A university marine group inspects harbour and bridge piles, where divers are slow, dear and at risk. It needs an underwater pile inspection ROV, an open-frame micro AUV that carries its own power, takes commands by sound and circles a pile about 1 m off while filming it. It must move ahead, sideways, up and down, turn on the spot and hold its nose level. Students launch it from a small boat. The university workshop, with a lathe, a mill, a saw and a drill, must be able to replace worn pieces itself.

The group already owns what the vehicle must carry:
- scanning sonar, body 98 mm across, 4 kg
- acoustic modem, 90 mm, 4 kg
- altimeter, neck 47 mm, 2 kg
- gyrocompass, 100 x 100 x 58 mm, 2 kg
- two 50 W lamps, necks 47 mm
- two cameras, 52 mm, one to look ahead and one at the pile
- laser pointer, 16 mm
- PC/104 computer

| Need | Target or limit |
|---|---|
| Number | 2 a year |
| Size, lifting cords aside | 950 long, 900 wide, 650 mm high |
| Mass in air, complete | 70 kg |
| Depth | 80 m in the sea, dry spaces tight (IP68) |
| Supply | 24 V, at most 800 W with everything at full |
| Running time | 1 h at that power |
| Speed ahead | 0.5 m/s |
| Without power | floats up and stays upright, in sea and fresh water |
| Emergency stop | cuts all drives from outside, without the computer |
| Charging | overnight, without opening any dry space |
| Cost of parts and shop work, instruments aside | €12,000 each |

---

**What has to float**

Power comes first, because the battery is the heaviest single thing aboard. One hour at 800 W is 800 Wh, or 33 Ah at 24 V. I take a 50 Ah pack: 1,200 Wh / 800 W = 1.5 h on paper, which leaves something for cold and age. It weighs 13 kg and measures 384 x 166 x 94 mm.

The pack, computer and gyrocompass need a dry hull. A tube of 260 mm outside and 500 mm between its doors holds them, but displaces only 0.0531 m² x 0.5 m = 27 litres, less than it weighs when filled. Could a longer hull float the whole vehicle? I need about 26 kg more lift. Each extra metre of tube gives 54 kg of buoyancy less some 13 kg of wall, so the hull would grow by about 0.63 m, to 1.13 m. That breaks the 950 mm limit, and puts the lift low, where it doesn't keep the vehicle upright.

So the lift goes on top. Syntactic foam would do it, at a far higher price per litre. Hard fishing floats of 150 x 190 mm, good for 200 m, displace about 2.7 litres and weigh 0.6 kg, so each lifts some 2.2 kg in the sea. Twelve give 26 kg. I thread them in four rows of three on a rack of 3/4 inch PVC pressure pipe, cemented into plumbing tees and elbows. The rows lie 136 and 324 mm from the middle, so the rack is 799 mm wide. It is also the widest thing on the vehicle, so in a sideways drift it meets the pile before lamps or propellers do.

**The frame**

Two sides stand 454 mm apart, with the hull low between them. One large plate per side would work. I prefer two equal ladder frames of 600 x 180 x 6 mm, joined by posts 140 mm high: one profile is cut four times, a bent frame can be replaced alone, and cables and sideways wash pass through the openings. Two rails carry the hull's saddles, and two decks carry three of the propellers, the sonar, the modem and the cameras. Both decks share one hole pattern. With two vehicles a year no mould or press tool pays, so frames, posts, rails and decks are laser-cut 5052 plate, bolted with M6.

I allow 40 kg for the hull with its contents, or 196 N on each rail. Taken as a central load over 408 mm, that is 196 x 0.408 / 4 = 20 N m on a section of 80 x 6² / 6 = 480 mm³, or 42 MPa. A snatch on the lifting cords may triple it to 126 MPa and still leave the plate below its yield, at least 160 MPa. The cords hitch under the frames' top bars, so that aluminium carries the lift and not the PVC rack.

**A dry tube at 80 m**

The sea presses with 1,025 x 9.81 x 80 = 0.80 MPa. An aluminium tube of this size would be strong enough, but stock and machining cost much more than plastic pressure pipe. I turn the hull from PVC-U pipe, 280 x 20.6 mm. Buckling sets the wall. For a 460 mm tube held round at its ends, with E = 3,000 MPa, the short-tube formula gives 1.5 MPa at a 10 mm wall. At 7 mm it gives 0.6 MPa, and the tube would collapse. The drawing asks for 12 mm, and since the pipe's raw bore varies, the wall is gauged for 10 mm at the thinnest place.

PVC flanges are cemented on the ends. The doors are 6061, 12 mm thick at the rim and 16 mm inside the bore. At the centre they see 1.24 x 0.8 x 117² / 16² = 53 MPa, and roughly twice that at the edge of a connector hole. Each seals on a 5.3 mm O-ring in a 4.1 mm groove, a squeeze of 23%. The sea closes the doors; four M8 tie rods and four screws per door only seat them.

Plastic walls shed little heat. The motor drivers therefore sit on an aluminium shelf, which closes the battery tray to a box, and the tray's cheeks are bolted to the wet rear door. That door also carries all fifteen connectors, so the chassis slides out with it and no wire is strained.

**Five fixed propellers**

I estimate a drag area of 0.33 m², so 0.5 m/s needs 0.5 x 1,025 x 0.33 x 0.5² = 42 N. A 64 mm propeller in a nozzle, on a direct-drive motor of 0.24 N m at 4,200 rpm, takes 106 W at the shaft and 130 W from the battery. I expect 30 N from it, still to be measured.

- Ahead: two, 566 mm apart, give 60 N, and up to 30 x 0.566 = 17 N m for turning.
- Up and down: one alone would leave 5 N against 25 N of spare lift, and couldn't level the nose. Two, 320 mm apart, give 60 N and pitch control. They stand between the inner float rows, whose faces are 60 mm from the shaft; the nozzle with its arms and screws reaches 46 mm.
- Sideways: one, 103 mm behind the middle, since the stern deck carries it. It turns the vehicle with about 3 N m, which the forward pair can cancel.

All five thrusters are alike but for the propeller's hand and the cable cover. There is no gearbox. At depth the sea pushes the 6 mm shaft inward with 28.3 mm² x 0.8 MPa = 22.6 N; with 30 N of inward thrust that makes 53 N on a solid shoulder behind the rear bearing. Outward, 30 N doesn't lift the rotor against a wave spring of at least 45 N. Near the surface a short peak of 30 x 0.5 / 0.24 = 62 N may, by less than a millimetre. That stays open: the unit needs a stiffer spring, or drivers held to 0.24 x 45 / 30 = 0.36 N m. Two lip seals run on hard chrome, with grease between them. Can and nose are turned 6061 and anodised. The nozzle is turned acetal, about 1 mm clear of the blades. I build the units round bought motors, so that the workshop can change a seal or a bearing itself.

**Salt water, cables and access**

The frame stays bare, so every bolted lap conducts and four zinc bars protect it. The same bars trim the vehicle, and spare holes in the rails let them move. The brass propellers would eat the aluminium round them, so each shaft ends in a zinc cap, which needs regular replacement.

Most cables run along the upper tie rods and loop once behind the rear door, so that plugs can be pulled. Contacts differ by kind of circuit, so a lamp lead can't go into a thruster socket. A charger on the service connector feeds the pack through its own fuse at 8 A. A magnetic switch at the stern lies in series with the motor relays' coils; pulling its magnet off, by hand or lanyard, opens them.

Assembly starts with the sides, joined by the rails. Saddles and cemented hull follow, then chassis and doors, decks, thrusters, plugs, instruments and stop switch, then the float rack, and last the cable ties and cords. To draw the chassis later, the modem has to come off first, because it hangs behind the door. I accept that: the pack is charged in place.

**Against the brief**

The smaller pack and shorter hull asked for under mass, the power control asked for under supply, and the thrusters' stiffer springs or lower torque limit are still missing from the model below, and its release waits for them.

- Number: met; two a year suits these processes, and nothing needs a mould or press tool.
- Size: met, about 840 long, 799 wide and 589 mm high, measured over lamps, cable loops and floats.
- Mass: missed. I estimate 78 kg against 70, to be weighed. The outside displaces about 79 litres, so a lighter build would only need more zinc. A cut in mass means a smaller outside, so a smaller pack in a shorter hull must make the start, as far as running time and room for the electronics allow. Even for the bare hour, a third off the pack and its 128 mm off the tube save only 13 / 3 + 13 x 0.128 = 6 kg between them, so will the group accept the rest?
- Depth: to be tested. The hull's calculated margin is 1.5 to 0.8 MPa for a short load on a truly round tube; creep and ovality have yet to be worked in, and hull, seals and cemented joints need a pressure test.
- Supply: steady running at 24 V is still to be measured, since it leaves nothing to spare. Five thrusters and two lamps take 5 x 130 + 2 x 50 = 750 W, and instruments and computer bring it to about 800 W. That is at rated load; short torque peaks on all five at once could draw 63 A, or 1.5 kW. That would break the limit, so the controller must bring the drivers up gradually and ease them whenever the measured total nears 800 W, which slows starts and reversals. This control isn't in the model yet; whether it acts quickly enough to hold the peaks under the limit is to be measured too.
- Running time: met on capacity, 1.5 h with this pack; the smaller one asked for under mass will have less to spare.
- Speed: to be tested, 60 N against an estimated 42 N.
- Movements: all provided. Roll is not driven, and the high sideways thruster will heel the vehicle a little.
- Filming at 1 m: to be tested. The lamps point ahead, so the camera facing the pile relies on its own ring of LEDs.
- Without power: to be tested. I estimate 25 N of lift in the sea but only 6 N in fresh water, with the centre of buoyancy 90 mm above that of mass. It must be trimmed in a pool.
- Emergency stop: met; a cut lead stops the drives too.
- Charging: met, 50 Ah / 8 A = 6.3 h with the hull shut.
- Repairs in the university workshop: met only in part. It can turn, mill and saw pieces and change seals and bearings; laser-cut plates, hard-chromed shafts, printed rack clamps and anodising have to be ordered. I send finished spares of whatever wears or bends among these with each vehicle, for the workshop to fit, shafts with a rotor glued on and cans with a stator, since the heat that frees the old ones would spoil them; they add to the cost.
- Cost: not costed; parts, shop work and spares have to be priced against the €12,000 before release. The pipe hull, fishing floats, plumbing rack and repeated plates serve it.
- Instruments: all carried.

design.py (build123d, millimetres) builds the pieces and their assembly, and ends with product, the parts list, where each made piece names the folder of its shop programs. Its other words: bodies: what moves as one, the first standing still; joins: how the copies of a body hold; joints: a tree, each at 0 in the pose drawn; cables: drawn only; order: each copy with the way it comes from, and how far; show: about six seconds of the product at work; yearly: how many are made in a year; spec: the ratings, loads, sizes and flows of such a product; drives: what moves each axis; tolerances: datums, sizes and fits that matter, by piece. Part 1 of 4:

FILE: design.py
"""Open-frame underwater vehicle for filming piles. The bow is -y, port is +x."""

import math
from collections import defaultdict

from build123d import *


# ---------------------------------------------------------------- frame
# Sea-water grades, brushed and left bare: every bolted lap is metal on metal, so the four zincs protect the whole frame and all that is screwed to it.
PLATE, EDGE_BREAK = 6, 0.3
SIDE_X = 227                                    # inner face of each side
FRAME_L, FRAME_H, FRAME_R = 600, 180, 45
BAR, MID_WINDOW, WINDOW_R = 30, 80, 12
POST_H, POST_WEB, POST_R = 140, 70, 15
SPLICE_L, SPLICE_Y, SPLICE_R, PITCH = 150, 167, 6, 30
MID_PITCH = 25
CROSS_W, CROSS_L, CROSS_R = 80, 2 * SIDE_X - 1, 3   # decks and rails
DECK_Y, DECK_SPARES = SPLICE_Y + 2 * PITCH, ((48, 0), (64, 22), (64, -22))
UPPER_Z = FRAME_H + POST_H                      # underside of the upper frames
DECK_Z, RAIL_Z = UPPER_Z + BAR, BAR             # undersides
DECK_TOP, RAIL_TOP = DECK_Z + PLATE, RAIL_Z + PLATE
ANGLE_W, ANGLE_H, ANGLE_T, ANGLE_HOLE = 35, 25, 3, 23
ANGLE_X = SIDE_X - ANGLE_HOLE
CLEAR = {3: 3.4, 4: 4.5, 5: 5.5, 6: 6.6, 8: 9}  # clearance holes, ISO 273
COARSE = {3: 0.5, 4: 0.7, 5: 0.8, 6: 1, 8: 1.25}
WASHER_T = 1.6                                  # ISO 7089 M6 and M8

# ---------------------------------------------------------------- float rack
PIPE_D, PIPE_WALL = 26.7, 2.9                   # 3/4 inch schedule 40
RACK_Z = UPPER_Z + FRAME_H + PIPE_D / 2
RACK_Y, RACK_X, ROW_PITCH = 311, SIDE_X + PLATE / 2, 94
FITTING_D, FITTING_RUN, FITTING_BRANCH, SOCKET_STOP = 32.6, 46, 32, 14
LONG_PIPE_L = 2 * (RACK_Y - SOCKET_STOP)
MID_PIPE_L = 2 * (RACK_X - ROW_PITCH - SOCKET_STOP)
SHORT_PIPE_L = ROW_PITCH - 2 * SOCKET_STOP
FLOAT_D, FLOAT_L, FLOAT_BORE, FLOAT_MOUTH, FLOAT_SHOULDER, FLOAT_SEAM = 150, 190, 27.2, 15, 64, 0.4
CLAMP_Y, CLAMP_D, CLAMP_L, CLAMP_CHEEK, CLAMP_W = FLOAT_L / 2, 42, 50, 20, 24
CLIP_Y, CLIP_W, CLIP_T, CLIP_DROP = 268, 12, 0.6, 11
CLIP_HOLE, CLIP_HOLE_STEP = 6, 15                # the bands of sonar and modem are perforated
KNOT_Z, KNOT_R, CORD_D, HITCH_Y = 740, 13, 4, 254
SWITCH_IN, SWITCH_Z = 21, RACK_Z - 39           # the stop switch, at the port end of the stern crossbar
SWITCH_BRACKET_L, SWITCH_BRACKET_Z = 90, SWITCH_Z - 31
SWITCH_D, SWITCH_L, KNOB_D, KNOB_L, KNOB_CUP, KNOB_EYE = 16, 22, 26, 22, 6, 4

# ---------------------------------------------------------------- hull
HULL_D, HULL_L, HULL_Z = 260, 500, 176
HULL_STOCK, STOCK_WALL, HULL_BORE = 280, 20.6, 236      # turned down from PVC-U pipe ISO 1452-2, 280 x 20.6, SDR 13.6, PN20
RAW_BORE, LEAST_WALL = (234.2, 239.7), 10       # that pipe's limits; the least wall buckles at 1.5 MPa, and the sea presses with 0.8 at 80 m
TUBE_MOUTH, TUBE_RELIEF, TUBE_CONE = 240, 24, 10    # each end is bored out, so that the raw bore leaves no step
DOOR_D, DOOR_T, DOOR_PCD = 320, 12, 296
FLANGE_T, FLANGE_LAND, FLANGE_BORE = 28, 20, 234
FLANGE_SOCKET, FLANGE_NECK = 40, (276, 268)     # the neck tapers, to follow the tube as the sea squeezes it
DOOR_SPIGOT, DOOR_SPIGOT_D = 4, FLANGE_BORE - 0.4
TUBE_L = HULL_L - 2 * FLANGE_LAND
SEAL_ID, SEAL_CORD, SEAL_GROOVE_W, SEAL_GROOVE_H = 250, 5.3, 7.2, 4.1   # face O-ring
ROD_L, ROD_OFF = 570, DOOR_PCD / 2 * math.cos(math.radians(45))
CSK_D = 13.5                                    # ISO 10642 M6
DOOR_Y, DOOR_INSIDE = HULL_L / 2 + DOOR_T, HULL_L / 2 - DOOR_SPIGOT
SADDLE_L, SADDLE_T, SADDLE_END, SADDLE_H, SADDLE_HORN, SADDLE_R = 440, 40, 24, 64, 162, 8
SADDLE_BOLT_X, STRAP_BOLT_X, SADDLE_ROD_HOLE = 180, 148, 10
STRAP_W, STRAP_T, STRAP_R = 25, 2, 2
LINING_T, LINING_FITTED = 4, 3.2                # squeezed 20% when the strap's ears seat
STRAP_BOW = HULL_D / 2 + LINING_FITTED
WEIGHT_L, WEIGHT_W, WEIGHT_T = 110, 30, 20      # trim weights of zinc, which are the frame's anodes too
WEIGHT_X, TRIM_PITCH, TRIM_ROW = -135, 50, 27   # aft and to starboard, against sonar, lamps and altimeter
ANODE_D, ANODE_H, ANODE_PCD, ANODE_ANGLE = 30, 12, 286, 247.5    # the rear door's own anode
HANDLE_X, HANDLE_SPAN, HANDLE_W, HANDLE_H, HANDLE_T, HANDLE_R = 130, 120, 18, 50, 10, 8     # on the rear door
HANDLE_FOOT, HANDLE_SINK = 6, 11                # under the screws' heads, of the anode too
STRAP_DROP = HULL_Z - RAIL_TOP - SADDLE_H
PORT_HOLE, PORT_PITCH, PORT_ROW, PORT_SECOND = 12.2, 48, 41, 21     # bulkhead fittings M12 x 1, staggered to leave room for fingers
PORTS = {"starboard camera": (-85, 62), "modem": (-38, 62), "pressure": (0, 62), "sonar": (38, 62), "port camera": (85, 62),
         **{name: (PORT_PITCH * (column - (len(row) - 1) / 2), PORT_SECOND - PORT_ROW * k) for k, row in enumerate((
             ("starboard surge", "bow heave", "stern heave", "port surge"),
             ("starboard lamp", "sway", "port lamp"),
             ("valve", "laser", "altimeter", "service"),
             ("stop",))) for column, name in enumerate(row)}}
PORT_STUB, PORT_HEX, PLUG_L = 28, 8, 50
MATE_D, MATE_L, CONTACT_L, PLUG_NECK, PLUG_COLLAR = 15, 14, 8, 12, 27
# Each kind of circuit has its own contacts: number, circle and pin. One place on the circle stays blank as the key
CONTACTS = {"lamp": (2, 6, 2), "stop": (2, 10, 1.5), "thruster": (3, 8, 2.4), "camera": (4, 9, 1.5), "laser": (5, 7, 1.5), "instrument": (6, 10, 1.5), "service": (8, 11, 2)}
BUNDLE_PITCH, TIE_Y, TIE_W, TIE_T = 8.2, (60, 110), 4.8, 1.2    # cable bundles on the upper tie rods

# ---------------------------------------------------------------- chassis in the hull; heights from the hull's axis
BATTERY_W, BATTERY_L, BATTERY_H, PAD_T, PAD_W = 166, 384, 94, 2, 50
TRAY_T, TRAY_R, TRAY_W, TRAY_FLOOR, TRAY_TOP, TRAY_SPAN = 2.5, 3, 170, -73, 40, 214
STOP_W, STOP_H, STOP_L = 20, 15, 150
BATTERY_PLAY, STOP_PAD_T, STOP_PAD_H = 1, 1.5, 12      # foam on each stop takes up the pack's length tolerance
TRAY_L = BATTERY_L + 2 * (BATTERY_PLAY + STOP_W)
CHASSIS_END, CHEEK_LOW = DOOR_INSIDE - 1, -45   # the tray's walls run on to the door as cheeks
TRAY_SCREWS = [(s * 99, y) for s in (-1, 1) for y in (-200, -80, 40, 160, 200)]
BELT_W, BELT_T, BELT_Y = 25, 1.5, (-145, 145)
SKID_X, SKID_T, SKID_H, SKID_R = 35, 12, 33.5, 3.5     # two runners, 0.5 clear of the flanges' bores
SKID_GAP = 3                                    # to the front door, which depth and cold bring 1.1 closer
SKID_RAMP, SKID_RISE, SKID_FOOT = 7, 4.5, 20
SKID_NOTCH, SKID_NOTCH_H, SKID_NOTCH_RAMP = FLANGE_LAND + 6, 8, 24
SHELF_T, SHELF_END = 3, TRAY_L / 2
SHELF_TOP, DROP_Y = HULL_Z + TRAY_TOP + SHELF_T, SHELF_END + 8      # cables drop between shelf and door
GROMMET_L, GROMMET_T, GROMMET_LIP = 168, 1, 4
DOOR_ANGLE_W, DOOR_ANGLE_H, DOOR_ANGLE_T, DOOR_ANGLE_L = 40, 20, 4, 76
DOOR_ANGLE_Z, DOOR_ANGLE_PITCH, DOOR_ANGLE_HOLE, CHEEK_HOLES = -4, 30, 12.5, (18, 32)
GYRO_Y, GYRO_W, GYRO_H, GYRO_HOLES = -155, 100, 58, 44
PC104_Y, PC104_W, PC104_L, PC104_SPACER = -49, 90.2, 95.9, 15.24
PC104_HOLES = [(-40, -42.9), (40, -42.9), (-36.2, 42.9), (37.5, 42.9)]   # PC/104 standard
BOARD_T, SPACER_H, BOARD_HOLE, BOARD_R = 1.6, 8, 3.2, 3
POWER_Y, POWER_W, POWER_L = 71, 160, 128
POWER_HOLES = [(u, v) for u in (-75, 0, 75) for v in (-59, 0, 59) if u or v]
POWER_PLUGS = {"plus": (-68, -13), "minus": (-68, 13), "5 V": (-49, -54), "12 V": (-36, -58), "gyrocompass": (-25, -58), "modem": (-14, -58),
               "sonar": (10, -58), "altimeter": (20, -58), "starboard lamp": (33, -54), "port lamp": (46, -54), "stop": (73, 13), "control": (74, -22)}
POWER_OUTLETS = [(24 * k - 12, 56) for k in range(-2, 3)]
VOLTS, THRUSTER_WATTS, LAMP_WATTS = 24, 130, 50  # drawn from the battery
IO_X, IO_W, IO_L = 68, 42, 90
IO_HOLES = [(u, v) for u in (-15, 15) for v in (-40, 40)]
IO_PLUGS = {"host": (0, -39), "pulses": (0, 39), "control": (-16, 15), "leak": (16, 26), "pressure": (16, -22)}
DRIVER_Y, DRIVER_PITCH, DRIVER_W, DRIVER_L, DRIVER_H = 173, 36, 30, 50, 14
CONVERTER_X, MODULE_TAB, MODULE_TAB_T = 76, 6, 2
PROBE_Y, PROBE_Z, PROBE_L, PROBE_H = 226, -102, 30, 20
FUSE_AT, FUSE_W, FUSE_L, FUSE_H, FUSE_FOOT, FUSE_HOLES = (90, 100), 12, 32, 10, 3.5, 21      # holder of the charge fuse
CHARGE_PORT = (50, -20)                         # on the pack's rear face

# ---------------------------------------------------------------- thruster; z along the shaft from the can's tail, +x toward its bracket
CAN_D, CAN_L, TAIL_D, TAIL_L = 48, 74, 42, 14
STATOR_D, STATOR_BORE, STATOR_Z, STATOR_L, WINDING_L = 36, 21, 16, 40, 6
WINDING_ROOM, CAN_FLOOR, ROTOR_D = 34.6, 8, 20
BEARING_D, BEARING_BORE, BEARING_W, BEARING_RELIEF = 19, 6, 6, 15           # 626
REAR_BEARING_Z, FRONT_BEARING_Z, BEARING_WAY = 2, 88, 19.5      # both outer rings slide in H7 seats
# The wave spring holds the rotor on the can's shoulder, which takes the sea's 23 N and the inward thrust; 30 N outward don't lift it
WAVE_D, WAVE_BORE, WAVE_T, WAVES, WAVE_TURNS = 18, 14.4, 0.25, 4, 4
WAVE_H, WAVE_FREE, WAVE_NEWTONS = 3.7, 5.8, 55
TAIL_GROOVE_D, TAIL_GROOVE_Z = 38.9, -9.5       # O-ring 38 x 2 under the cable cover
WIRE_HOLE, WIRE_R = 6.5, 13.8
NOSE_SPIGOT, NOSE_FLANGE, NOSE_D, NOSE_TIP_D, NOSE_END, NOSE_PCD = 10, 4, 30, 25, 116, 42
NOSE_GROOVE_D, NOSE_GROOVE_W, NOSE_GROOVE_Z = 32.8, 2.65, 69                # O-ring 32 x 2
LIP_SEALS = ((15, 4, 102), (19, 5, 111))        # outside, width, seat; grease between them
RPM, TORQUE, PEAK = 4200, 0.24, 0.5              # 30 N of thrust; torques in N m
SHAFT_BODY, SHAFT_START, SHAFT_END, SHAFT_THREAD = 8, 1.5, 153, 4
CHROME, CHROME_END = 0.04, 120                  # the lips run on hard chrome, 65 HRC, which fills a ground recess flush
SHAFT_STEP, UNDERCUT_D, UNDERCUT_W = 132, 3.5, 1.1   # the nut, at 1.2 N m, draws the propeller on this shoulder
PROP_D, PROP_Z, HUB_D, HUB_L, PIN_D, PIN_L = 64, 126, 14, 16, 2, 12
PIN_Z, PIN_PLAY, PIN_MOUTH = PROP_Z + 2.5, 0.5, 2.8     # both mouths of its hole are countersunk, since the lips pass over them
CAP_D, CAP_L, CAP_TAPPED = 12, 12, 8            # a zinc cap on the shaft's end wastes in place of housing and propeller
BOND_BAND = (28, 32)                            # left bare on the can, inside every mount, so that the frame's zincs reach it too
BLADE = ((5, 13, 2.4), (12, 19, 2), (20, 25, 1.6), (26, 25, 1.3), (29.5, 20, 1.1), (31.5, 10, 0.8))   # radius, chord, thickness
DUCT_Z, DUCT_L, DUCT_D, DUCT_END_D, DUCT_BORE, DUCT_MOUTH, DUCT_LAND = 114, 45, 82, 74, 66, 76, 17
SPIDER_T, SPIDER_R, SPIDER_ARM, SPIDER_Z, SPIDER_L = 3, 4, 14, CAN_L + NOSE_FLANGE, 51
SPIDER_BORE, DUCT_SCREW_Z = NOSE_D + 0.3, 124
CONE_D, CONE_L, CONE_TAPER, NECK_D, NECK_L = 50, 34, 15, 25, 25
GLAND_D, GLAND_PITCH, GLAND_THREAD_L, GLAND_TAPPED, GLAND_L = 16, 1.5, 8, 12, 27
GLAND_FLANGE_D, GLAND_FLANGE = 23, 2             # holds an O-ring 17 x 1.5
FACE_CORD, FACE_GROOVE_W, FACE_GROOVE_H = 1.5, 2.1, 1.15    # under glands and door fittings
ELBOW_DROP, ELBOW_D, ELBOW_L = 30, 40, 55
MOUNT_T, MOUNT_D, MOUNT_REACH, MOUNT_W, MOUNT_HOLES = 30, 58, 72, 44, 15
MOUNT_EAR, MOUNT_EAR_W, MOUNT_SCREW_Y, SLIT, CLAMP_PLAY = 40, 18, 34, 1.5, 0.04
BRACKET_W, BRACKET_H, BRACKET_T, BRACKET_L, BRACKET_BOLT, BRACKET_SEAT, BRACKET_ROOT = 75, 35, 5, 56, 20, 50, 6
SURGE_Y, SURGE_TAIL_Y = -MID_PITCH / 2, -39
HEAVE_Y, HEAVE_TAIL_Z = 160, 364
SWAY_Y, SWAY_BRACKET_X, SWAY_TAIL_X = 103, 60, 78

# ---------------------------------------------------------------- instruments
COLLAR_D, COLLAR_T, COLLAR_FLAT, COLLAR_SCREW_X, COLLAR_NOTCH, COLLAR_NOTCH_X = 76, 25, 66, 31, 13, -23
GRIP_D = 47                                     # necks of lamps and altimeter
LINER_T, LINER_FITTED = 1.5, 1.25               # rubber round the altimeter's neck, which keeps its grip as the jacket settles
COLLAR_BORE, LINED_BORE = GRIP_D + CLAMP_PLAY, GRIP_D + 2 * LINER_FITTED
LAMP_Y, LAMP_Z = -323, UPPER_Z + FRAME_H / 2 - MID_PITCH / 2
BLOCK_T, BLOCK_H, BLOCK_L = 20, 65, 66
END_POST_Y = (FRAME_L - BAR) / 2
LAMP_X, LAMP_TAIL, LAMP_SEAM = SIDE_X + PLATE + BLOCK_T + COLLAR_D / 2, 103, 73
FLUTES, FLUTE_W, FLUTE_H = 18, 2.5, 0.8         # on the back of each lamp's reflector
ALTIMETER_X, ALTIMETER_Z, ALTIMETER_H = SIDE_X - COLLAR_D / 2, 26, 200
REST_L, REST_H, REST_T = 66, 2 * ALTIMETER_Z - BAR, 12      # the altimeter's rim stands on it, clear of the beam
CAMERA_X, CAMERA_Y, CAMERA_Z, CAMERA_D, CAMERA_L, CAMERA_TAIL = 190, -302, 302, 52, 93, 155
CAMERA_AHEAD, CAMERA_ABEAM = 30, 60             # from the post to the window
STEM_W, STEM_T, STEM_EYE, STEM_EYE_Z, ARM_W, CAMERA_CLIP_W = 20, 16, 11, 35, 22, 9
CAMERA_LEDS, CAMERA_LED_D, CAMERA_LED_PCD = 12, 4.5, 31
LASER_D, LASER_L, LASER_ANGLE = 16, 60, 20
SONAR_Y, SONAR_D, SONAR_BOTTOM, SONAR_TOP, SONAR_TAIL = 330, 98, 222, 455, 182
VENT_D, VENT_Z, VENT_ANGLE, VENT_SINK = 8, 350, 228, 2      # the sonar's vent screw
MODEM_Y, MODEM_D, MODEM_BOTTOM, MODEM_TOP, MODEM_TAIL = 314, 90, 257, 492, 228
CRADLE_T, CRADLE_W, CRADLE_BACK, CRADLE_BOLT_X, CRADLE_BOLT_Y, CRADLE_R = 15, 60, 241, 17, 252, 8
CRADLE_TOP = DECK_TOP + CRADLE_T

X, Y, Z = Vector(1, 0, 0), Vector(0, 1, 0), Vector(0, 0, 1)
BASE = (Align.CENTER, Align.CENTER, Align.MIN)
SIDES = (-1, 1)


# ================================================================ features
def polar(radius, degrees):
    return radius * math.cos(math.radians(degrees)), radius * math.sin(math.radians(degrees))


def section(points):
    """Half section (radius, z) of a round piece."""
    with BuildSketch(Plane.XZ) as half:
        Polygon(*points, align=None)
    return half.sketch


def turned(points):
    with BuildPart() as piece:
        revolve(section(points), Axis.Z)
    return piece.part


def bore(at, along, d, depth, point=False):
    """A hole from `at`; a blind one ends in the drill's point."""
    tip = d / 2 / math.tan(math.radians(59)) if point else 0
    return Plane(at, z_dir=along) * turned([(0, 0), (d / 2, 0), (d / 2, depth), (0, depth + tip)])


def drill(holes):
    """Cutters for a list of (at, along, d, depth, tapped depth); a tapped hole goes on at its core size."""
    cutters = []
    for at, along, d, depth, tapped in holes:
        cutters.append(bore(at, along, d - COARSE[d] if tapped else d, depth, True))
        if tapped:
            cutters.append(bore(at, along, d, tapped))
    return cutters


def corners(sketch, *points):
    return [v for v in sketch.vertices() if any(math.dist((abs(v.X), v.Y), p) < 0.01 for p in points)]


def plate(outline, thickness, holes=(), d=CLEAR[6]):
    with BuildPart() as piece:
        with BuildSketch():
            add(outline)
            if holes:
                with Locations(*holes):
                    Circle(d / 2, mode=Mode.SUBTRACT)
        extrude(amount=thickness)
    return piece.part


def dressed_plate(outline, holes):
    """Too long to tumble, so its rim, windows and holes are chamfered on both faces, for hands, cords and cables."""
    with BuildPart() as piece:
        add(plate(outline, PLATE, holes))
        chamfer(piece.faces().filter_by(Plane.XY).edges(), EDGE_BREAK)
    return piece.part


def rounded(width, height, radius):
    with BuildSketch() as outline:
        RectangleRounded(width, height, radius)
    return outline.sketch


def tube(outside, inside, length, start=0):
    with BuildPart() as piece:
        with BuildSketch(Plane.XY.offset(start)):
            Circle(outside / 2)
            Circle(inside / 2, mode=Mode.SUBTRACT)
        extrude(amount=length)
    return piece.part


def angle(width, height, wall, length, holes, root=0):
    with BuildPart() as piece:
        with BuildSketch() as outline:
            Polygon((0, 0), (width, 0), (width, wall), (wall, wall), (wall, height), (0, height), align=None)
            if root:
                fillet(corners(outline, (wall, wall)), root)
        extrude(amount=length / 2, both=True)
        add(drill(holes), mode=Mode.SUBTRACT)
    return piece.part


# ================================================================ frame
def make_side_frame():
    row, inner = (FRAME_H - BAR) / 2, FRAME_H - 2 * BAR
    end_window = FRAME_L / 2 - 2 * BAR - MID_WINDOW / 2
    middle = [k * MID_PITCH for k in range(-2, 3)]
    splice = [s * (SPLICE_Y + k * PITCH) for s in SIDES for k in range(-2, 4)]
    outer = [s * y for s in SIDES for y in (CLAMP_Y, *(SPLICE_Y + k * PITCH for k in range(-1, 3)))]
    holes = [(u, -row) for u in middle + splice] + [(u, row) for u in middle + outer]
    holes += [(s * END_POST_Y, v) for s in SIDES for v in middle[1:-1]]
    with BuildSketch() as outline:
        RectangleRounded(FRAME_L, FRAME_H, FRAME_R)
        RectangleRounded(MID_WINDOW, inner, WINDOW_R, mode=Mode.SUBTRACT)
        with GridLocations(MID_WINDOW + 2 * BAR + end_window, 0, 2, 1):
            RectangleRounded(end_window, inner, WINDOW_R, mode=Mode.SUBTRACT)
        with Locations(*[(s * CLIP_Y, FRAME_H / 2 - CLIP_DROP - PLATE / 2) for s in SIDES]):
            SlotCenterToCenter(CLIP_W, PLATE, mode=Mode.SUBTRACT)
    return dressed_plate(outline.sketch, holes)


def make_side_post():
    """Its head runs on by one hole toward the vehicle's end."""
    row = (POST_H - BAR) / 2
    with BuildSketch() as outline:
        RectangleRounded(SPLICE_L, POST_H, CROSS_R)
        with Locations((PITCH / 2, row)):
            RectangleRounded(SPLICE_L + PITCH, BAR, CROSS_R)
        with GridLocations(SPLICE_L + POST_WEB, 0, 2, 1):
            RectangleRounded(SPLICE_L, POST_H - 2 * BAR, POST_R, mode=Mode.SUBTRACT)
    return plate(outline.sketch, PLATE, [(k * PITCH, s * row) for k in range(-2, 3) for s in SIDES] + [(3 * PITCH, row)])


def make_splice_plate():
    return plate(rounded(SPLICE_L, 2 * BAR, SPLICE_R), PLATE, [(k * PITCH, s * BAR / 2) for k in range(-2, 3) for s in SIDES])


CROSS_HOLES = [(s * ANGLE_X, t * PITCH) for s in SIDES for t in SIDES]
HEAVE_BOLTS = [(s * MID_PITCH / 2, HEAVE_Y + MOUNT_REACH + BRACKET_T - BRACKET_BOLT - DECK_Y) for s in SIDES]
SWAY_BOLTS = [(SWAY_BRACKET_X + s * MID_PITCH / 2, SWAY_Y + MOUNT_REACH + BRACKET_BOLT - DECK_Y) for s in SIDES]
CRADLE_BOLTS = [(s * CRADLE_BOLT_X, CRADLE_BOLT_Y - DECK_Y) for s in SIDES]


def make_deck():
    """One pattern serves bow and stern."""
    spare = [(-u, v) for u, v in SWAY_BOLTS] + [(s * u, v) for s in SIDES for u, v in DECK_SPARES]
    return dressed_plate(rounded(CROSS_L, CROSS_W, CROSS_R), CROSS_HOLES + HEAVE_BOLTS + SWAY_BOLTS + spare + CRADLE_BOLTS)


def make_rail():
    """Two rows of holes take the trim weights wherever the pool test wants them."""
    trim = [(t * (WEIGHT_X + k * TRIM_PITCH / 2), s * TRIM_ROW) for k in (-1, 1, 3) for s in SIDES for t in SIDES]
    return dressed_plate(rounded(CROSS_L, CROSS_W, CROSS_R), CROSS_HOLES + trim + [(s * x, 0) for s in SIDES for x in (SADDLE_BOLT_X, STRAP_BOLT_X)])


CORNER_ANGLE_HOLES = [((0, BAR / 2, k * PITCH), X, CLEAR[6], ANGLE_T, 0) for k in (-1, 0, 1)] + \
                     [((ANGLE_HOLE, 0, s * PITCH), Y, CLEAR[6], ANGLE_T, 0) for s in SIDES]


def make_corner_angle():
    return angle(ANGLE_W, ANGLE_H, ANGLE_T, CROSS_W, CORNER_ANGLE_HOLES)


# ================================================================ hull
SADDLE_HOLES = [((s * x, 0, SADDLE_T / 2), Y, CLEAR[6], h, 0) for s in SIDES for x, h in ((SADDLE_BOLT_X, SADDLE_END), (STRAP_BOLT_X, SADDLE_H))]
SADDLE_RODS = [(s * ROD_OFF, HULL_Z - RAIL_TOP - ROD_OFF) for s in SIDES]


def make_saddle():
    with BuildPart() as piece:
        with BuildSketch() as outline:
            Rectangle(SADDLE_L, SADDLE_END, align=BASE[1:])
            Rectangle(2 * SADDLE_HORN, SADDLE_H, align=BASE[1:])
            fillet(corners(outline, (SADDLE_HORN, SADDLE_END)), SADDLE_R)
            with Locations((0, HULL_Z - RAIL_TOP)):
                Circle(HULL_D / 2, mode=Mode.SUBTRACT)
            with Locations(*SADDLE_RODS):
                Circle(SADDLE_ROD_HOLE / 2, mode=Mode.SUBTRACT)
        extrude(amount=SADDLE_T)
        add(drill(SADDLE_HOLES), mode=Mode.SUBTRACT)
    return piece.part


def make_hull_strap():
    r, t = STRAP_BOW, STRAP_T
    with BuildPart() as piece:
        with BuildSketch() as outline:
            Circle(r + t)
            Rectangle(2 * (r + t), STRAP_DROP, align=(Align.CENTER, Align.MAX))
            with Locations((0, -STRAP_DROP)):
                Rectangle(2 * SADDLE_HORN, t, align=BASE[1:])
                Rectangle(2 * SADDLE_HORN, r, align=(Align.CENTER, Align.MAX), mode=Mode.SUBTRACT)
            Circle(r, mode=Mode.SUBTRACT)
            Rectangle(2 * r, r, align=(Align.CENTER, Align.MAX), mode=Mode.SUBTRACT)
            fillet(corners(outline, (r + t, t - STRAP_DROP)), STRAP_R)
            fillet(corners(outline, (r, -STRAP_DROP)), STRAP_R + t)
        extrude(amount=STRAP_W / 2, both=True)
        add([bore((s * STRAP_BOLT_X, -STRAP_DROP, 0), Y, CLEAR[6], t) for s in SIDES], mode=Mode.SUBTRACT)
    return piece.part


TUBE_END = [(HULL_D / 2, TUBE_L / 2 - 2), (HULL_D / 2 - 0.7, TUBE_L / 2), (TUBE_MOUTH / 2, TUBE_L / 2),
            (TUBE_MOUTH / 2, TUBE_L / 2 - TUBE_RELIEF), (HULL_BORE / 2, TUBE_L / 2 - TUBE_RELIEF - TUBE_CONE)]


def make_hull_tube():
    return turned([*TUBE_END, *[(r, -z) for r, z in reversed(TUBE_END)]])


ROD_HOLES = [polar(DOOR_PCD / 2, 45 + 90 * k) for k in range(4)]
DOOR_SCREWS = [polar(DOOR_PCD / 2, 90 * k) for k in range(4)]
SOCKET_D, FLANGE_L = HULL_D + 0.1, FLANGE_LAND + FLANGE_SOCKET      # for solvent cement
FLANGE_SECTION = [(FLANGE_BORE / 2 + 1, 0), (DOOR_D / 2 - 1, 0), (DOOR_D / 2, -1), (DOOR_D / 2, 1 - FLANGE_T), (DOOR_D / 2 - 1, -FLANGE_T),
                  (FLANGE_NECK[0] / 2, -FLANGE_T), (FLANGE_NECK[1] / 2, -FLANGE_L), (SOCKET_D / 2 + 1, -FLANGE_L), (SOCKET_D / 2, 1 - FLANGE_L),
                  (SOCKET_D / 2, -FLANGE_LAND), (FLANGE_BORE / 2, -FLANGE_LAND), (FLANGE_BORE / 2, -1)]


def make_hull_flange():
    """z = 0 is the sealing face. The groove's inner wall backs the O-ring against the sea."""
    with BuildPart() as piece:
        revolve(section(FLANGE_SECTION), Axis.Z)
        add(tube(SEAL_ID + 2 * SEAL_GROOVE_W, SEAL_ID, SEAL_GROOVE_H, -SEAL_GROOVE_H), mode=Mode.SUBTRACT)
        with Locations(*ROD_HOLES):
            Hole(CLEAR[8] / 2)
        with Locations(*DOOR_SCREWS):
            Hole(6 / 2)
    return piece.part


DOOR_SECTION = [(0, -DOOR_SPIGOT), (DOOR_SPIGOT_D / 2 - 1, -DOOR_SPIGOT), (DOOR_SPIGOT_D / 2, 1 - DOOR_SPIGOT), (DOOR_SPIGOT_D / 2, 0),
                (DOOR_D / 2 - 1, 0), (DOOR_D / 2, 1), (DOOR_D / 2, DOOR_T - 1), (DOOR_D / 2 - 1, DOOR_T), (0, DOOR_T)]
CHEEK_X = TRAY_W / 2 + TRAY_T
DOOR_ANGLE_SCREWS = [(s * (CHEEK_X + DOOR_ANGLE_HOLE), DOOR_ANGLE_Z + k * DOOR_ANGLE_PITCH) for s in SIDES for k in (-1, 0, 1)]
DOOR_ANGLE_TAPS = [((x, z, -DOOR_SPIGOT), Z, 5, 12, 9.5) for x, z in DOOR_ANGLE_SCREWS]
ANODE_AT = polar(ANODE_PCD / 2, ANODE_ANGLE)
HANDLE_SCREWS = [(s * HANDLE_X, t * HANDLE_SPAN / 2) for s in SIDES for t in SIDES]
DOOR_OUTER_TAPS = [((-x, z, DOOR_T), -Z, 6, DOOR_T, DOOR_T) for x, z in (*HANDLE_SCREWS, ANODE_AT)]     # outside the O-ring


def make_front_door():
    with BuildPart() as piece:
        revolve(section(DOOR_SECTION), Axis.Z)
        with Locations(*ROD_HOLES):
            Hole(CLEAR[8] / 2)
        with Locations(*[(*p, DOOR_T) for p in DOOR_SCREWS]):
            CounterSinkHole(CLEAR[6] / 2, CSK_D / 2, counter_sink_angle=90)
    return piece.part


def make_rear_door():
    """Carries every connector and the chassis, so that opening it strains no wire"""
    with BuildPart() as piece:
        add(make_front_door())
        with Locations(*[(-x, z) for x, z in PORTS.values()]):
            Hole(PORT_HOLE / 2)
        add(drill(DOOR_ANGLE_TAPS + DOOR_OUTER_TAPS), mode=Mode.SUBTRACT)
    return piece.part


# ================================================================ chassis
STOP_Y = [s * (TRAY_L - STOP_W) / 2 for s in SIDES]
BATTERY_TOP = TRAY_FLOOR + PAD_T + BATTERY_H
BELT_SLOT = (BELT_W + 3, 3)
CHEEK_SCREWS = [(DOOR_INSIDE - u, DOOR_ANGLE_Z + t * DOOR_ANGLE_PITCH) for u in CHEEK_HOLES for t in SIDES]


def make_battery_tray():
    w, t = TRAY_W / 2, TRAY_T
    with BuildPart() as piece:
        with BuildSketch(Plane.XZ.offset(-CHASSIS_END)) as outline:
            half = [(w, TRAY_FLOOR), (w, TRAY_TOP), (TRAY_SPAN / 2, TRAY_TOP), (TRAY_SPAN / 2, TRAY_TOP - t), (w + t, TRAY_TOP - t), (w + t, TRAY_FLOOR - t)]
            Polygon(*half, *[(-x, z) for x, z in reversed(half)], align=None)
            fillet(corners(outline, half[0], half[4]), TRAY_R)
            fillet(corners(outline, half[1], half[5]), TRAY_R + t)
        extrude(amount=CHASSIS_END + TRAY_L / 2)
        with BuildSketch(Plane.YZ):
            with Locations(*[(y, BATTERY_TOP + BELT_SLOT[1] / 2) for y in BELT_Y]):
                SlotOverall(*BELT_SLOT)
            with Locations(*CHEEK_SCREWS):
                Circle(CLEAR[4] / 2)
            with Locations((TRAY_L / 2, CHEEK_LOW)):
                RectangleRounded(TRAY_W, TRAY_W, CROSS_R, align=(Align.MIN, Align.MAX))
        extrude(amount=w + t, both=True, mode=Mode.SUBTRACT)
        with Locations(*TRAY_SCREWS, *[(s * SKID_X, y) for s in SIDES for y in STOP_Y]):
            Hole(CLEAR[4] / 2)
    return piece.part


SKID_TOP = TRAY_FLOOR - TRAY_T
SKID_HOLES = [((y, 0, SKID_T / 2), -Y, 4, 17, 14) for y in STOP_Y] + [((PROBE_Y, PROBE_Z - SKID_TOP, SKID_T), -Z, 3, SKID_T, SKID_T)]


def make_tray_skid():
    """A runner the length of the hull. Drawn right out, its notch drops over the rear flange's land and the foot catches, until the front is lifted."""
    nose, sole, roof = SKID_GAP - DOOR_INSIDE, -SKID_H, SKID_NOTCH_H - SKID_H
    catch = nose + SKID_FOOT
    with BuildPart() as piece:
        with BuildSketch() as outline:
            Polygon((nose, 0), (nose, sole + SKID_RISE), (nose + SKID_RAMP, sole), (catch, sole), (catch, roof), (catch + SKID_NOTCH, roof),
                    (catch + SKID_NOTCH + SKID_NOTCH_RAMP, sole), (CHASSIS_END, sole), (CHASSIS_END, 0), align=None)
            fillet(corners(outline, (-catch, roof), (-catch - SKID_NOTCH, roof)), SKID_R)
            with Locations(*[(y, -SKID_R) for y in BELT_Y]):
                RectangleRounded(BELT_W + 2 * SKID_R, 4 * SKID_R, SKID_R, align=BASE[1:], mode=Mode.SUBTRACT)
        extrude(amount=SKID_T)
        add(drill(SKID_HOLES), mode=Mode.SUBTRACT)
    return piece.part


STOP_HOLES = [((s * SKID_X, 0, STOP_H), -Z, CLEAR[4], STOP_H, 0) for s in SIDES]


def make_battery_stop():
    with BuildPart() as piece:
        Box(STOP_L, STOP_W, STOP_H, align=BASE)
        add(drill(STOP_HOLES), mode=Mode.SUBTRACT)
    return piece.part


MODULE_HOLES = [(0, s * (DRIVER_L + MODULE_TAB) / 2) for s in SIDES]
DRIVERS = [(k * DRIVER_PITCH, DRIVER_Y) for k in range(-2, 3)]
CONVERTERS = [(s * CONVERTER_X, GYRO_Y) for s in SIDES]
GYRO_SCREWS = [(s * GYRO_HOLES, GYRO_Y + t * GYRO_HOLES) for s in SIDES for t in SIDES]
MODULE_SCREWS = [(x + u, y + v) for x, y in DRIVERS + CONVERTERS for u, v in MODULE_HOLES]
PC104_POSTS = [(u, PC104_Y + v) for u, v in PC104_HOLES]
BOARD_POSTS = [(u, POWER_Y + v) for u, v in POWER_HOLES] + [(s * IO_X + u, PC104_Y + v) for s in SIDES for u, v in IO_HOLES]
FUSE_SCREWS = [(FUSE_AT[0], FUSE_AT[1] + s * FUSE_HOLES) for s in SIDES]
SHELF_TAPS = GYRO_SCREWS + MODULE_SCREWS + FUSE_SCREWS + PC104_POSTS + BOARD_POSTS


def shelf_outline():
    with BuildSketch() as outline:
        RectangleRounded(TRAY_SPAN, 2 * SHELF_END, CROSS_R)
        with Locations(*TRAY_SCREWS):
            Circle(CLEAR[4] / 2, mode=Mode.SUBTRACT)
    return outline.sketch


def make_electronics_shelf():
    """Closes the tray to a box, and spreads the drivers' heat into its cheeks, which lead it to the wet door."""
    return plate(shelf_outline(), SHELF_T, SHELF_TAPS, 3)


# The M5 screws have 0.8 of float, which takes up the folded tray's width.
DOOR_ANGLE_HOLES = [((0, DOOR_ANGLE_HOLE, k * DOOR_ANGLE_PITCH), X, CLEAR[6], DOOR_ANGLE_T, 0) for k in (-1, 0, 1)] + \
                   [((u, 0, t * DOOR_ANGLE_PITCH), Y, CLEAR[4], DOOR_ANGLE_T, 0) for u in CHEEK_HOLES for t in SIDES]


def make_door_angle():
    """One stands upright on each cheek."""
    return angle(DOOR_ANGLE_W, DOOR_ANGLE_H, DOOR_ANGLE_T, DOOR_ANGLE_L, DOOR_ANGLE_HOLES)


def make_power_board():
    return plate(rounded(POWER_W, POWER_L, BOARD_R), BOARD_T, POWER_HOLES, BOARD_HOLE)


def make_interface_board():
    return plate(rounded(IO_W, IO_L, BOARD_R), BOARD_T, IO_HOLES, BOARD_HOLE)


# ================================================================ thruster
ARMS = (0, 120, 240)
CAN_OUTSIDE = [(TAIL_D / 2 - 0.6, -TAIL_L), (TAIL_D / 2, 0.6 - TAIL_L), (TAIL_D / 2, 0), (CAN_D / 2, 0), (CAN_D / 2, CAN_L)]
CAN_INSIDE = [(STATOR_D / 2 + 0.6, CAN_L), (STATOR_D / 2, CAN_L - 1.5), (STATOR_D / 2, STATOR_Z), (WINDING_ROOM / 2, STATOR_Z), (WINDING_ROOM / 2, CAN_FLOOR),
              (BEARING_D / 2 + 0.4, CAN_FLOOR), (BEARING_D / 2, CAN_FLOOR - 0.4), (BEARING_D / 2, REAR_BEARING_Z), (BEARING_RELIEF / 2, REAR_BEARING_Z), (BEARING_RELIEF / 2, -1)]
CAN_HOLES = [((*polar(NOSE_PCD / 2, a), CAN_L), -Z, 3, 10, 7.5) for a in ARMS] + [((-WIRE_R, 0, -TAIL_L), Z, WIRE_HOLE, TAIL_L + CAN_FLOOR, 0)]


def make_thruster_can():
    with BuildPart() as piece:
        revolve(section([(0, -TAIL_L), *CAN_OUTSIDE, *CAN_INSIDE, (0, -1)]), Axis.Z)
        add(tube(CAN_D, TAIL_GROOVE_D, NOSE_GROOVE_W, TAIL_GROOVE_Z - NOSE_GROOVE_W / 2), mode=Mode.SUBTRACT)
        add(drill(CAN_HOLES), mode=Mode.SUBTRACT)
    return piece.part


NOSE_START, NOSE_SHOULDER = CAN_L - NOSE_SPIGOT, FRONT_BEARING_Z + BEARING_W
NOSE_SPIGOT_D = STATOR_D - 0.07                 # spigot and bore are wet, so both are anodised, which leaves 0.03 of play
WAVE_SEAT = NOSE_SHOULDER + WAVE_H
NOSE_SPIGOT_SIDE = [(NOSE_SPIGOT_D / 2 - 0.5, NOSE_START), (NOSE_SPIGOT_D / 2, NOSE_START + 0.5), (NOSE_SPIGOT_D / 2, CAN_L), (CAN_D / 2, CAN_L), (CAN_D / 2, SPIDER_Z)]
NOSE_TIP_SIDE = [(NOSE_D / 2, SPIDER_Z), (NOSE_D / 2, NOSE_SHOULDER), (NOSE_TIP_D / 2, NOSE_END)]
NOSE_SEAL_BORE = [(LIP_SEALS[1][0] / 2 + 0.4, NOSE_END), (LIP_SEALS[1][0] / 2, NOSE_END - 0.8), (LIP_SEALS[1][0] / 2, LIP_SEALS[1][2]),
                  (LIP_SEALS[0][0] / 2 + 0.4, LIP_SEALS[1][2]), (LIP_SEALS[0][0] / 2, LIP_SEALS[1][2] - 0.8), (LIP_SEALS[0][0] / 2, LIP_SEALS[0][2])]
NOSE_THROAT = 12
NOSE_BEARING_BORE = [(BEARING_WAY / 2 + 0.5, NOSE_START), (BEARING_WAY / 2, NOSE_START + 0.5), (BEARING_WAY / 2, FRONT_BEARING_Z - 2),
                     (BEARING_D / 2, FRONT_BEARING_Z - 1), (BEARING_D / 2, WAVE_SEAT)]
NOSE_HOLES = [((*polar(NOSE_PCD / 2, a), CAN_L), Z, CLEAR[3], NOSE_FLANGE, 0) for a in ARMS]


def make_thruster_nose():
    throat = [(NOSE_THROAT / 2, LIP_SEALS[0][2]), (NOSE_THROAT / 2, WAVE_SEAT)]
    with BuildPart() as piece:
        revolve(section([*NOSE_SPIGOT_SIDE, *NOSE_TIP_SIDE, *NOSE_SEAL_BORE, *throat, *reversed(NOSE_BEARING_BORE)]), Axis.Z)
        add(tube(CAN_D, NOSE_GROOVE_D, NOSE_GROOVE_W, NOSE_GROOVE_Z - NOSE_GROOVE_W / 2), mode=Mode.SUBTRACT)
        add(drill(NOSE_HOLES), mode=Mode.SUBTRACT)
    return piece.part


THREAD_Z = PROP_Z + HUB_L - 2
JOURNAL, TRACK = (BEARING_BORE + 0.005) / 2, (BEARING_BORE - 0.02) / 2     # radii: the bearings are tight on their seats and pass freely over the seals' track
SHAFT_SECTION = [(JOURNAL - 0.4, SHAFT_START), (JOURNAL, SHAFT_START + 0.4), (JOURNAL, REAR_BEARING_Z + BEARING_W), (SHAFT_BODY / 2, REAR_BEARING_Z + BEARING_W),
                 (SHAFT_BODY / 2, FRONT_BEARING_Z), (JOURNAL, FRONT_BEARING_Z), (JOURNAL, NOSE_SHOULDER),
                 (TRACK - CHROME, NOSE_SHOULDER + 0.5), (TRACK - CHROME, CHROME_END), (TRACK, CHROME_END + 0.5), (TRACK, SHAFT_STEP - 0.6),
                 (TRACK - 0.2, SHAFT_STEP), (SHAFT_THREAD / 2, SHAFT_STEP), (SHAFT_THREAD / 2, SHAFT_END - 0.5), (SHAFT_THREAD / 2 - 0.5, SHAFT_END)]


def make_propeller_shaft():
    with BuildPart() as piece:
        revolve(section([(0, SHAFT_START), *SHAFT_SECTION, (0, SHAFT_END)]), Axis.Z)
        add(tube(SHAFT_BODY, UNDERCUT_D, UNDERCUT_W, SHAFT_STEP), mode=Mode.SUBTRACT)
        with Locations(*[Plane((s * TRACK, 0, PIN_Z), z_dir=X * s) for s in SIDES]):
            CounterSinkHole(PIN_D / 2, PIN_MOUTH / 2, BEARING_BORE, 90)
    return piece.part


def make_duct_spider():
    r, t = DUCT_D / 2, SPIDER_T
    with BuildPart() as arm:
        with BuildSketch(Plane.XZ) as side:
            Polygon((0, 0), (r + t, 0), (r + t, SPIDER_L), (r, SPIDER_L), (r, t), (0, t), align=None)
            fillet(corners(side, (r, t)), SPIDER_R)
            fillet(corners(side, (r + t, 0)), SPIDER_R + t)
        extrude(amount=SPIDER_ARM / 2, both=True)
        add(bore((r, 0, DUCT_SCREW_Z - SPIDER_Z), X, CLEAR[3], t), mode=Mode.SUBTRACT)
    with BuildPart() as piece:
        Cylinder(CAN_D / 2, t, align=BASE)
        with PolarLocations(0, len(ARMS)):
            add(arm.part)
        Hole(SPIDER_BORE / 2)
        with PolarLocations(NOSE_PCD / 2, len(ARMS)):
            Hole(CLEAR[3] / 2)
    return piece.part


DUCT_END, DUCT_BELL = DUCT_Z + DUCT_L, 12
DUCT_OUTSIDE = [(DUCT_D / 2 - 1.5, DUCT_Z), (DUCT_D / 2, DUCT_Z + 1.5), (DUCT_D / 2, DUCT_Z + DUCT_LAND), (DUCT_END_D / 2, DUCT_END)]
DUCT_WALL = (DUCT_D - DUCT_BORE) / 2
DUCT_HOLES = [((*polar(DUCT_D / 2, a), DUCT_SCREW_Z), -Vector(*polar(1, a)), 3, DUCT_WALL + 1, DUCT_WALL + 1) for a in ARMS]
DUCT_BELL_R = (DUCT_BELL ** 2 + ((DUCT_MOUTH - DUCT_BORE) / 2) ** 2) / (DUCT_MOUTH - DUCT_BORE)


def make_duct():
    """Kort nozzle: a bell mouth, then a parallel bore round the blade tips."""
    with BuildPart() as piece:
        with BuildSketch(Plane.XZ):
            with BuildLine():
                Polyline((DUCT_MOUTH / 2, DUCT_Z), *DUCT_OUTSIDE, (DUCT_BORE / 2, DUCT_END), (DUCT_BORE / 2, DUCT_Z + DUCT_BELL))
                TangentArc((DUCT_BORE / 2, DUCT_Z + DUCT_BELL), (DUCT_MOUTH / 2, DUCT_Z), tangent=(0, -1))
            make_face()
        revolve(axis=Axis.Z)
        add(drill(DUCT_HOLES), mode=Mode.SUBTRACT)
    return piece.part


CONE_END, CONE_BORE = -CONE_L - CONE_TAPER - NECK_L, TAIL_D + 0.1
CONE_OUTSIDE = [(NECK_D / 2, CONE_END), (NECK_D / 2, -CONE_L - CONE_TAPER), (CONE_D / 2, -CONE_L), (CONE_D / 2, 0)]
COVER_MOUTH = [(CONE_BORE / 2 + 0.6, 0), (CONE_BORE / 2, -1.5)]     # leads the O-ring in
CONE_INSIDE = [*COVER_MOUTH, (CONE_BORE / 2, 2 - CONE_L), ((GLAND_D - GLAND_PITCH) / 2, -CONE_L - CONE_TAPER)]


def make_cable_cone():
    with BuildPart() as piece:
        revolve(section([*CONE_OUTSIDE, *CONE_INSIDE, (CONE_INSIDE[-1][0], CONE_END)]), Axis.Z)
        add(bore((0, 0, CONE_END), Z, GLAND_D, GLAND_TAPPED), mode=Mode.SUBTRACT)
    return piece.part


MOUNT_TAPS = [((MOUNT_REACH, s * MOUNT_HOLES, MOUNT_T / 2), -X, 5, 15, 12) for s in SIDES]
MOUNT_CLAMP = [((-MOUNT_EAR_W / 2, MOUNT_SCREW_Y, MOUNT_T / 2), X, CLEAR[4], (MOUNT_EAR_W - SLIT) / 2, 0),
               ((MOUNT_EAR_W / 2, MOUNT_SCREW_Y, MOUNT_T / 2), -X, 4, (MOUNT_EAR_W - SLIT) / 2, (MOUNT_EAR_W - SLIT) / 2)]
MOUNT_WINDOW, MOUNT_WINDOW_X, MOUNT_FILLET = (22, 32, 7), 42, 4.5


def mount_outline():
    with BuildSketch() as outline:
        Circle(MOUNT_D / 2)
        Rectangle(MOUNT_REACH, MOUNT_W, align=(Align.MIN, Align.CENTER))
        Rectangle(MOUNT_EAR_W, MOUNT_EAR, align=BASE[1:])
        fillet([v for v in outline.vertices() if abs(math.hypot(v.X, v.Y) - MOUNT_D / 2) < 0.01 and abs(v.Y) > 1], MOUNT_FILLET)
        with Locations((MOUNT_WINDOW_X, 0)):
            RectangleRounded(*MOUNT_WINDOW, mode=Mode.SUBTRACT)
        Circle((CAN_D + CLAMP_PLAY) / 2, mode=Mode.SUBTRACT)
    return outline.sketch


def make_thruster_mount():
    with BuildPart() as piece:
        extrude(mount_outline(), MOUNT_T)
        Box(SLIT, MOUNT_EAR, MOUNT_T, align=(Align.CENTER, Align.MIN, Align.MIN), mode=Mode.SUBTRACT)
        add(drill(MOUNT_TAPS), mode=Mode.SUBTRACT)
        add([bore(at, along, d, depth) for at, along, d, depth, _ in MOUNT_CLAMP], mode=Mode.SUBTRACT)
    return piece.part


BRACKET_HOLES = [((0, BRACKET_BOLT, s * MID_PITCH / 2), X, CLEAR[6], BRACKET_T, 0) for s in SIDES] + \
                [((BRACKET_SEAT + u, 0, v), Y, CLEAR[5], BRACKET_T, 0) for s in SIDES for u, v in ((s * MOUNT_HOLES, 0), (0, s * MOUNT_HOLES))]


def make_thruster_bracket():
    """Takes the mount along or across its long leg."""
    return angle(BRACKET_W, BRACKET_H, BRACKET_T, BRACKET_L, BRACKET_HOLES, BRACKET_ROOT)


# ================================================================ instrument mounts
COLLAR_TAPS = [((COLLAR_D / 2, s * MID_PITCH, COLLAR_T / 2), -X, 6, 20, 17) for s in SIDES]
COLLAR_CLAMP = [((-COLLAR_SCREW_X, COLLAR_NOTCH, COLLAR_T / 2), -Y, CLEAR[4], COLLAR_NOTCH - SLIT / 2, 0),
                ((-COLLAR_SCREW_X, -SLIT / 2, COLLAR_T / 2), -Y, 4, 22, 22)]

def collar_outline(inside):
    with BuildSketch() as outline:
        Circle(COLLAR_D / 2)
        Rectangle(COLLAR_D / 2, COLLAR_FLAT, align=(Align.MIN, Align.CENTER))
        fillet([v for v in outline.vertices() if 1 < v.X < COLLAR_D / 2 - 1], CRADLE_R)
        with Locations((COLLAR_NOTCH_X, COLLAR_NOTCH)):
            RectangleRounded(COLLAR_D, COLLAR_D, MOUNT_FILLET, align=(Align.MAX, Align.MIN), mode=Mode.SUBTRACT)
        Circle(inside / 2, mode=Mode.SUBTRACT)
    return outline.sketch


def slit_collar(inside):
    with BuildPart() as piece:
        extrude(collar_outline(inside), COLLAR_T)
        Box(COLLAR_D, SLIT, COLLAR_T, align=(Align.MAX, Align.CENTER, Align.MIN), mode=Mode.SUBTRACT)
        add(drill(COLLAR_TAPS), mode=Mode.SUBTRACT)
        add([bore(at, along, d, depth) for at, along, d, depth, _ in COLLAR_CLAMP], mode=Mode.SUBTRACT)
    return piece.part


def make_instrument_collar():
    """Grips a lamp metal on metal, and takes its heat to the frame."""
    return slit_collar(COLLAR_BORE)


def make_altimeter_collar():
    return slit_collar(LINED_BORE)


REST_TAPS = [((s * MID_PITCH, 0, REST_T), -Z, 6, REST_T, REST_T) for s in SIDES]


def make_altimeter_rest():
    with BuildPart() as piece:
        Box(REST_L, REST_H, REST_T, align=BASE)
        add([bore(at, along, d, depth) for at, along, d, depth, _ in REST_TAPS], mode=Mode.SUBTRACT)
    return piece.part


SWITCH_BOLTS = [UPPER_Z + FRAME_H / 2 + k * MID_PITCH for k in (0, 1)]
SWITCH_BRACKET_HOLES = [((0, BAR / 2, z - SWITCH_BRACKET_Z), X, CLEAR[6], ANGLE_T, 0) for z in SWITCH_BOLTS] + \
                       [((SWITCH_IN, 0, SWITCH_Z - SWITCH_BRACKET_Z), Y, PORT_HOLE, ANGLE_T, 0)]


def make_switch_bracket():
    return angle(ANGLE_W, ANGLE_H, ANGLE_T, SWITCH_BRACKET_L, SWITCH_BRACKET_HOLES)


BLOCK_Y = BAR / 2 - END_POST_Y - BLOCK_L / 2
BLOCK_HOLES = [((y - BLOCK_Y, s * v, BLOCK_T), -Z, CLEAR[6], BLOCK_T, 0) for y, v in ((-END_POST_Y, MID_PITCH / 2), (LAMP_Y, MID_PITCH)) for s in SIDES]


def make_lamp_block():
    with BuildPart() as piece:
        Box(BLOCK_L, BLOCK_H, BLOCK_T, align=BASE)
        add(drill(BLOCK_HOLES), mode=Mode.SUBTRACT)
    return piece.part


def make_camera_arm():
    """Turned over for the other side."""
    holes = [(0, PITCH), (0, -PITCH), (CAMERA_X - ANGLE_X, CAMERA_Y + DECK_Y)]
    with BuildSketch() as outline:
        for a, b in zip(holes, holes[1:]):
            SlotCenterPoint(((a[0] + b[0]) / 2, (a[1] + b[1]) / 2), b, ARM_W)
    return plate(outline.sketch, PLATE, holes)


STEM_TOP = DECK_TOP - CAMERA_Z
STEM_HOLES = [((STEM_W / 2, STEM_EYE_Z, STEM_T / 2), -X, STEM_EYE, STEM_W, 0), ((0, STEM_TOP, STEM_T / 2), -Y, 6, STEM_TOP - STEM_EYE_Z - 2, STEM_TOP - STEM_EYE_Z - 2)]


def camera_post_outline():
    with BuildSketch() as outline:
        Rectangle(STEM_W, STEM_TOP, align=BASE[1:])
        Circle(CAMERA_D / 2, mode=Mode.SUBTRACT)
    return outline.sketch


def make_camera_post():
    """The hose clip runs through its eye; its one screw sets the camera's bearing."""
    with BuildPart() as piece:
        extrude(camera_post_outline(), STEM_T)
        add([bore(at, along, d, depth) for at, along, d, depth, _ in STEM_HOLES], mode=Mode.SUBTRACT)
    return piece.part


def cradle(centre, d):
    """The origin is the instrument's axis."""
    with BuildSketch() as outline:
        with Locations((0, CRADLE_BACK - centre)):
            Rectangle(CRADLE_W, centre - CRADLE_BACK - d / 4, align=BASE[1:])
        fillet(outline.vertices().group_by(Axis.Y)[0], CRADLE_R)
        Circle(d / 2, mode=Mode.SUBTRACT)
        with Locations((0, -math.sqrt(d * d / 4 - (CRADLE_W / 2 - 3) ** 2))):
            Rectangle(d, d, align=BASE[1:], mode=Mode.SUBTRACT)
    return plate(outline.sketch, CRADLE_T, [(s * CRADLE_BOLT_X, CRADLE_BOLT_Y - centre) for s in SIDES])


def make_sonar_cradle():
    return cradle(SONAR_Y, SONAR_D)


def make_modem_cradle():
    return cradle(MODEM_Y, MODEM_D)


# ================================================================ float rack
def pipe(length):
    return tube(PIPE_D, PIPE_D - 2 * PIPE_WALL, length, -length / 2)


def make_long_pipe():
    return pipe(LONG_PIPE_L)


def make_middle_pipe():
    return pipe(MID_PIPE_L)


def make_short_pipe():
    return pipe(SHORT_PIPE_L)


CLAMP_BOLT_Z = -(PIPE_D + BAR) / 2


def make_rack_clamp():
    """Rings the pipe. Its cheeks straddle the frame's top bar with room to close, so that one bolt pinches the pipe and holds it down."""
    with BuildPart() as piece:
        Cylinder(CLAMP_D / 2, CLAMP_L, rotation=(0, 90, 0))
        fillet(piece.edges().filter_by(GeomType.CIRCLE), CLAMP_D / 4)
        with BuildSketch(Plane.YZ):
            with Locations((0, CLAMP_BOLT_Z / 2)):
                SlotCenterToCenter(-CLAMP_BOLT_Z, CLAMP_W, rotation=90)
        extrude(amount=CLAMP_CHEEK / 2, both=True)
        Cylinder((PIPE_D + CLAMP_PLAY) / 2, CLAMP_L, rotation=(90, 0, 0), mode=Mode.SUBTRACT)
        Box(PLATE + SLIT, CLAMP_L, 2 * CLAMP_D, align=(Align.CENTER, Align.CENTER, Align.MAX), mode=Mode.SUBTRACT)
        add(bore((-CLAMP_L, 0, CLAMP_BOLT_Z), X, CLEAR[6], 2 * CLAMP_L), mode=Mode.SUBTRACT)
    return piece.part


# ================================================================ bought: rack
def make_float():
    r, h, mouth = FLOAT_D / 2, FLOAT_L / 2, FLOAT_BORE / 2 + FLOAT_MOUTH
    with BuildPart() as piece:
        with BuildSketch(Plane.XZ):
            with BuildLine():
                Line((FLOAT_BORE / 2, 0), (FLOAT_BORE / 2, h - FLOAT_MOUTH))
                RadiusArc((FLOAT_BORE / 2, h - FLOAT_MOUTH), (mouth, h), FLOAT_MOUTH)
                Bezier((mouth, h), (r, h), (r, h - FLOAT_SHOULDER), weights=[1, 0.72, 1])
                Line((r, h - FLOAT_SHOULDER), (r, 0))
                mirror(about=Plane.XZ)
            make_face()
        revolve(axis=Axis.Z)
        with BuildSketch(Plane.XZ):                 # mould seam
            with BuildLine():
                Bezier((mouth, h - FLOAT_SEAM), (r + FLOAT_SEAM, h + FLOAT_SEAM), (r + FLOAT_SEAM, h - FLOAT_SHOULDER), weights=[1, 0.72, 1])
                Line((r + FLOAT_SEAM, h - FLOAT_SHOULDER), (r + FLOAT_SEAM, 0))
                Line((mouth, 0), (mouth, h - FLOAT_SEAM))
                mirror(about=Plane.XZ)
            make_face()
            mirror(about=Plane.YZ)
        extrude(amount=FLOAT_SEAM, both=True)
    return piece.part


def sockets(*legs):
    """Solvent-weld sockets for 3/4 inch pipe."""
    return [bore(way * SOCKET_STOP, way, PIPE_D + 0.1, FITTING_RUN) for way in legs]


def make_tee():
    waterway = PIPE_D - 2 * PIPE_WALL
    with BuildPart() as piece:
        Cylinder(FITTING_D / 2, 2 * FITTING_RUN, rotation=(0, 90, 0))
        add(bore((0, 0, 0), Y, FITTING_D - 0.6, FITTING_BRANCH))
        Cylinder(waterway / 2, 2 * FITTING_RUN, rotation=(0, 90, 0), mode=Mode.SUBTRACT)
        add([bore((0, 0, 0), Y, waterway - 1, FITTING_BRANCH), *sockets(X, -X, Y)], mode=Mode.SUBTRACT)
    return piece.part


def make_elbow():
    with BuildPart() as piece:
        with BuildLine() as path:
            FilletPolyline((FITTING_RUN, 0), (0, 0), (0, FITTING_BRANCH), radius=FITTING_D / 2 + 0.2)
        with BuildSketch(Plane.YZ.offset(FITTING_RUN)):
            Circle(FITTING_D / 2)
            Circle(PIPE_D / 2 - PIPE_WALL, mode=Mode.SUBTRACT)
        sweep(path=path.line)
        add(sockets(X, Y), mode=Mode.SUBTRACT)
    return piece.part


def hose_clip(circles, width, worm):
    """A band drawn tight round circles (x, y, r), listed anticlockwise; its worm housing sits on the first, at the angle worm."""
    def loop(more):
        touch = []
        for (x0, y0, r0), (x1, y1, r1) in zip(circles, circles[1:] + circles[:1]):
            a = math.degrees(math.atan2(y1 - y0, x1 - x0) - math.acos((r0 - r1) / math.hypot(x1 - x0, y1 - y0)))
            touch += [Vector(x0, y0) + Vector(*polar(r0 + more, a)), Vector(x1, y1) + Vector(*polar(r1 + more, a))]
        with BuildSketch() as inside:
            with BuildLine():
                for a, b, c in zip(touch[::2], touch[1::2], touch[2::2] + touch[:1]):
                    Line(a, b)
                    TangentArc(b, c, tangent=b - a)
            make_face()
        return inside.sketch

    x, y, r = circles[0]
    with BuildPart() as piece:
        extrude(loop(CLIP_T), width / 2, both=True)
        with Locations(Pos(x, y) * Rot(0, 0, worm) * Pos(r + 2, 0)):
            Box(4, 8, width / 2)
            Cylinder(1.6, 15, rotation=(90, 0, 0))
        extrude(loop(0), width, both=True, mode=Mode.SUBTRACT)
    return piece.part
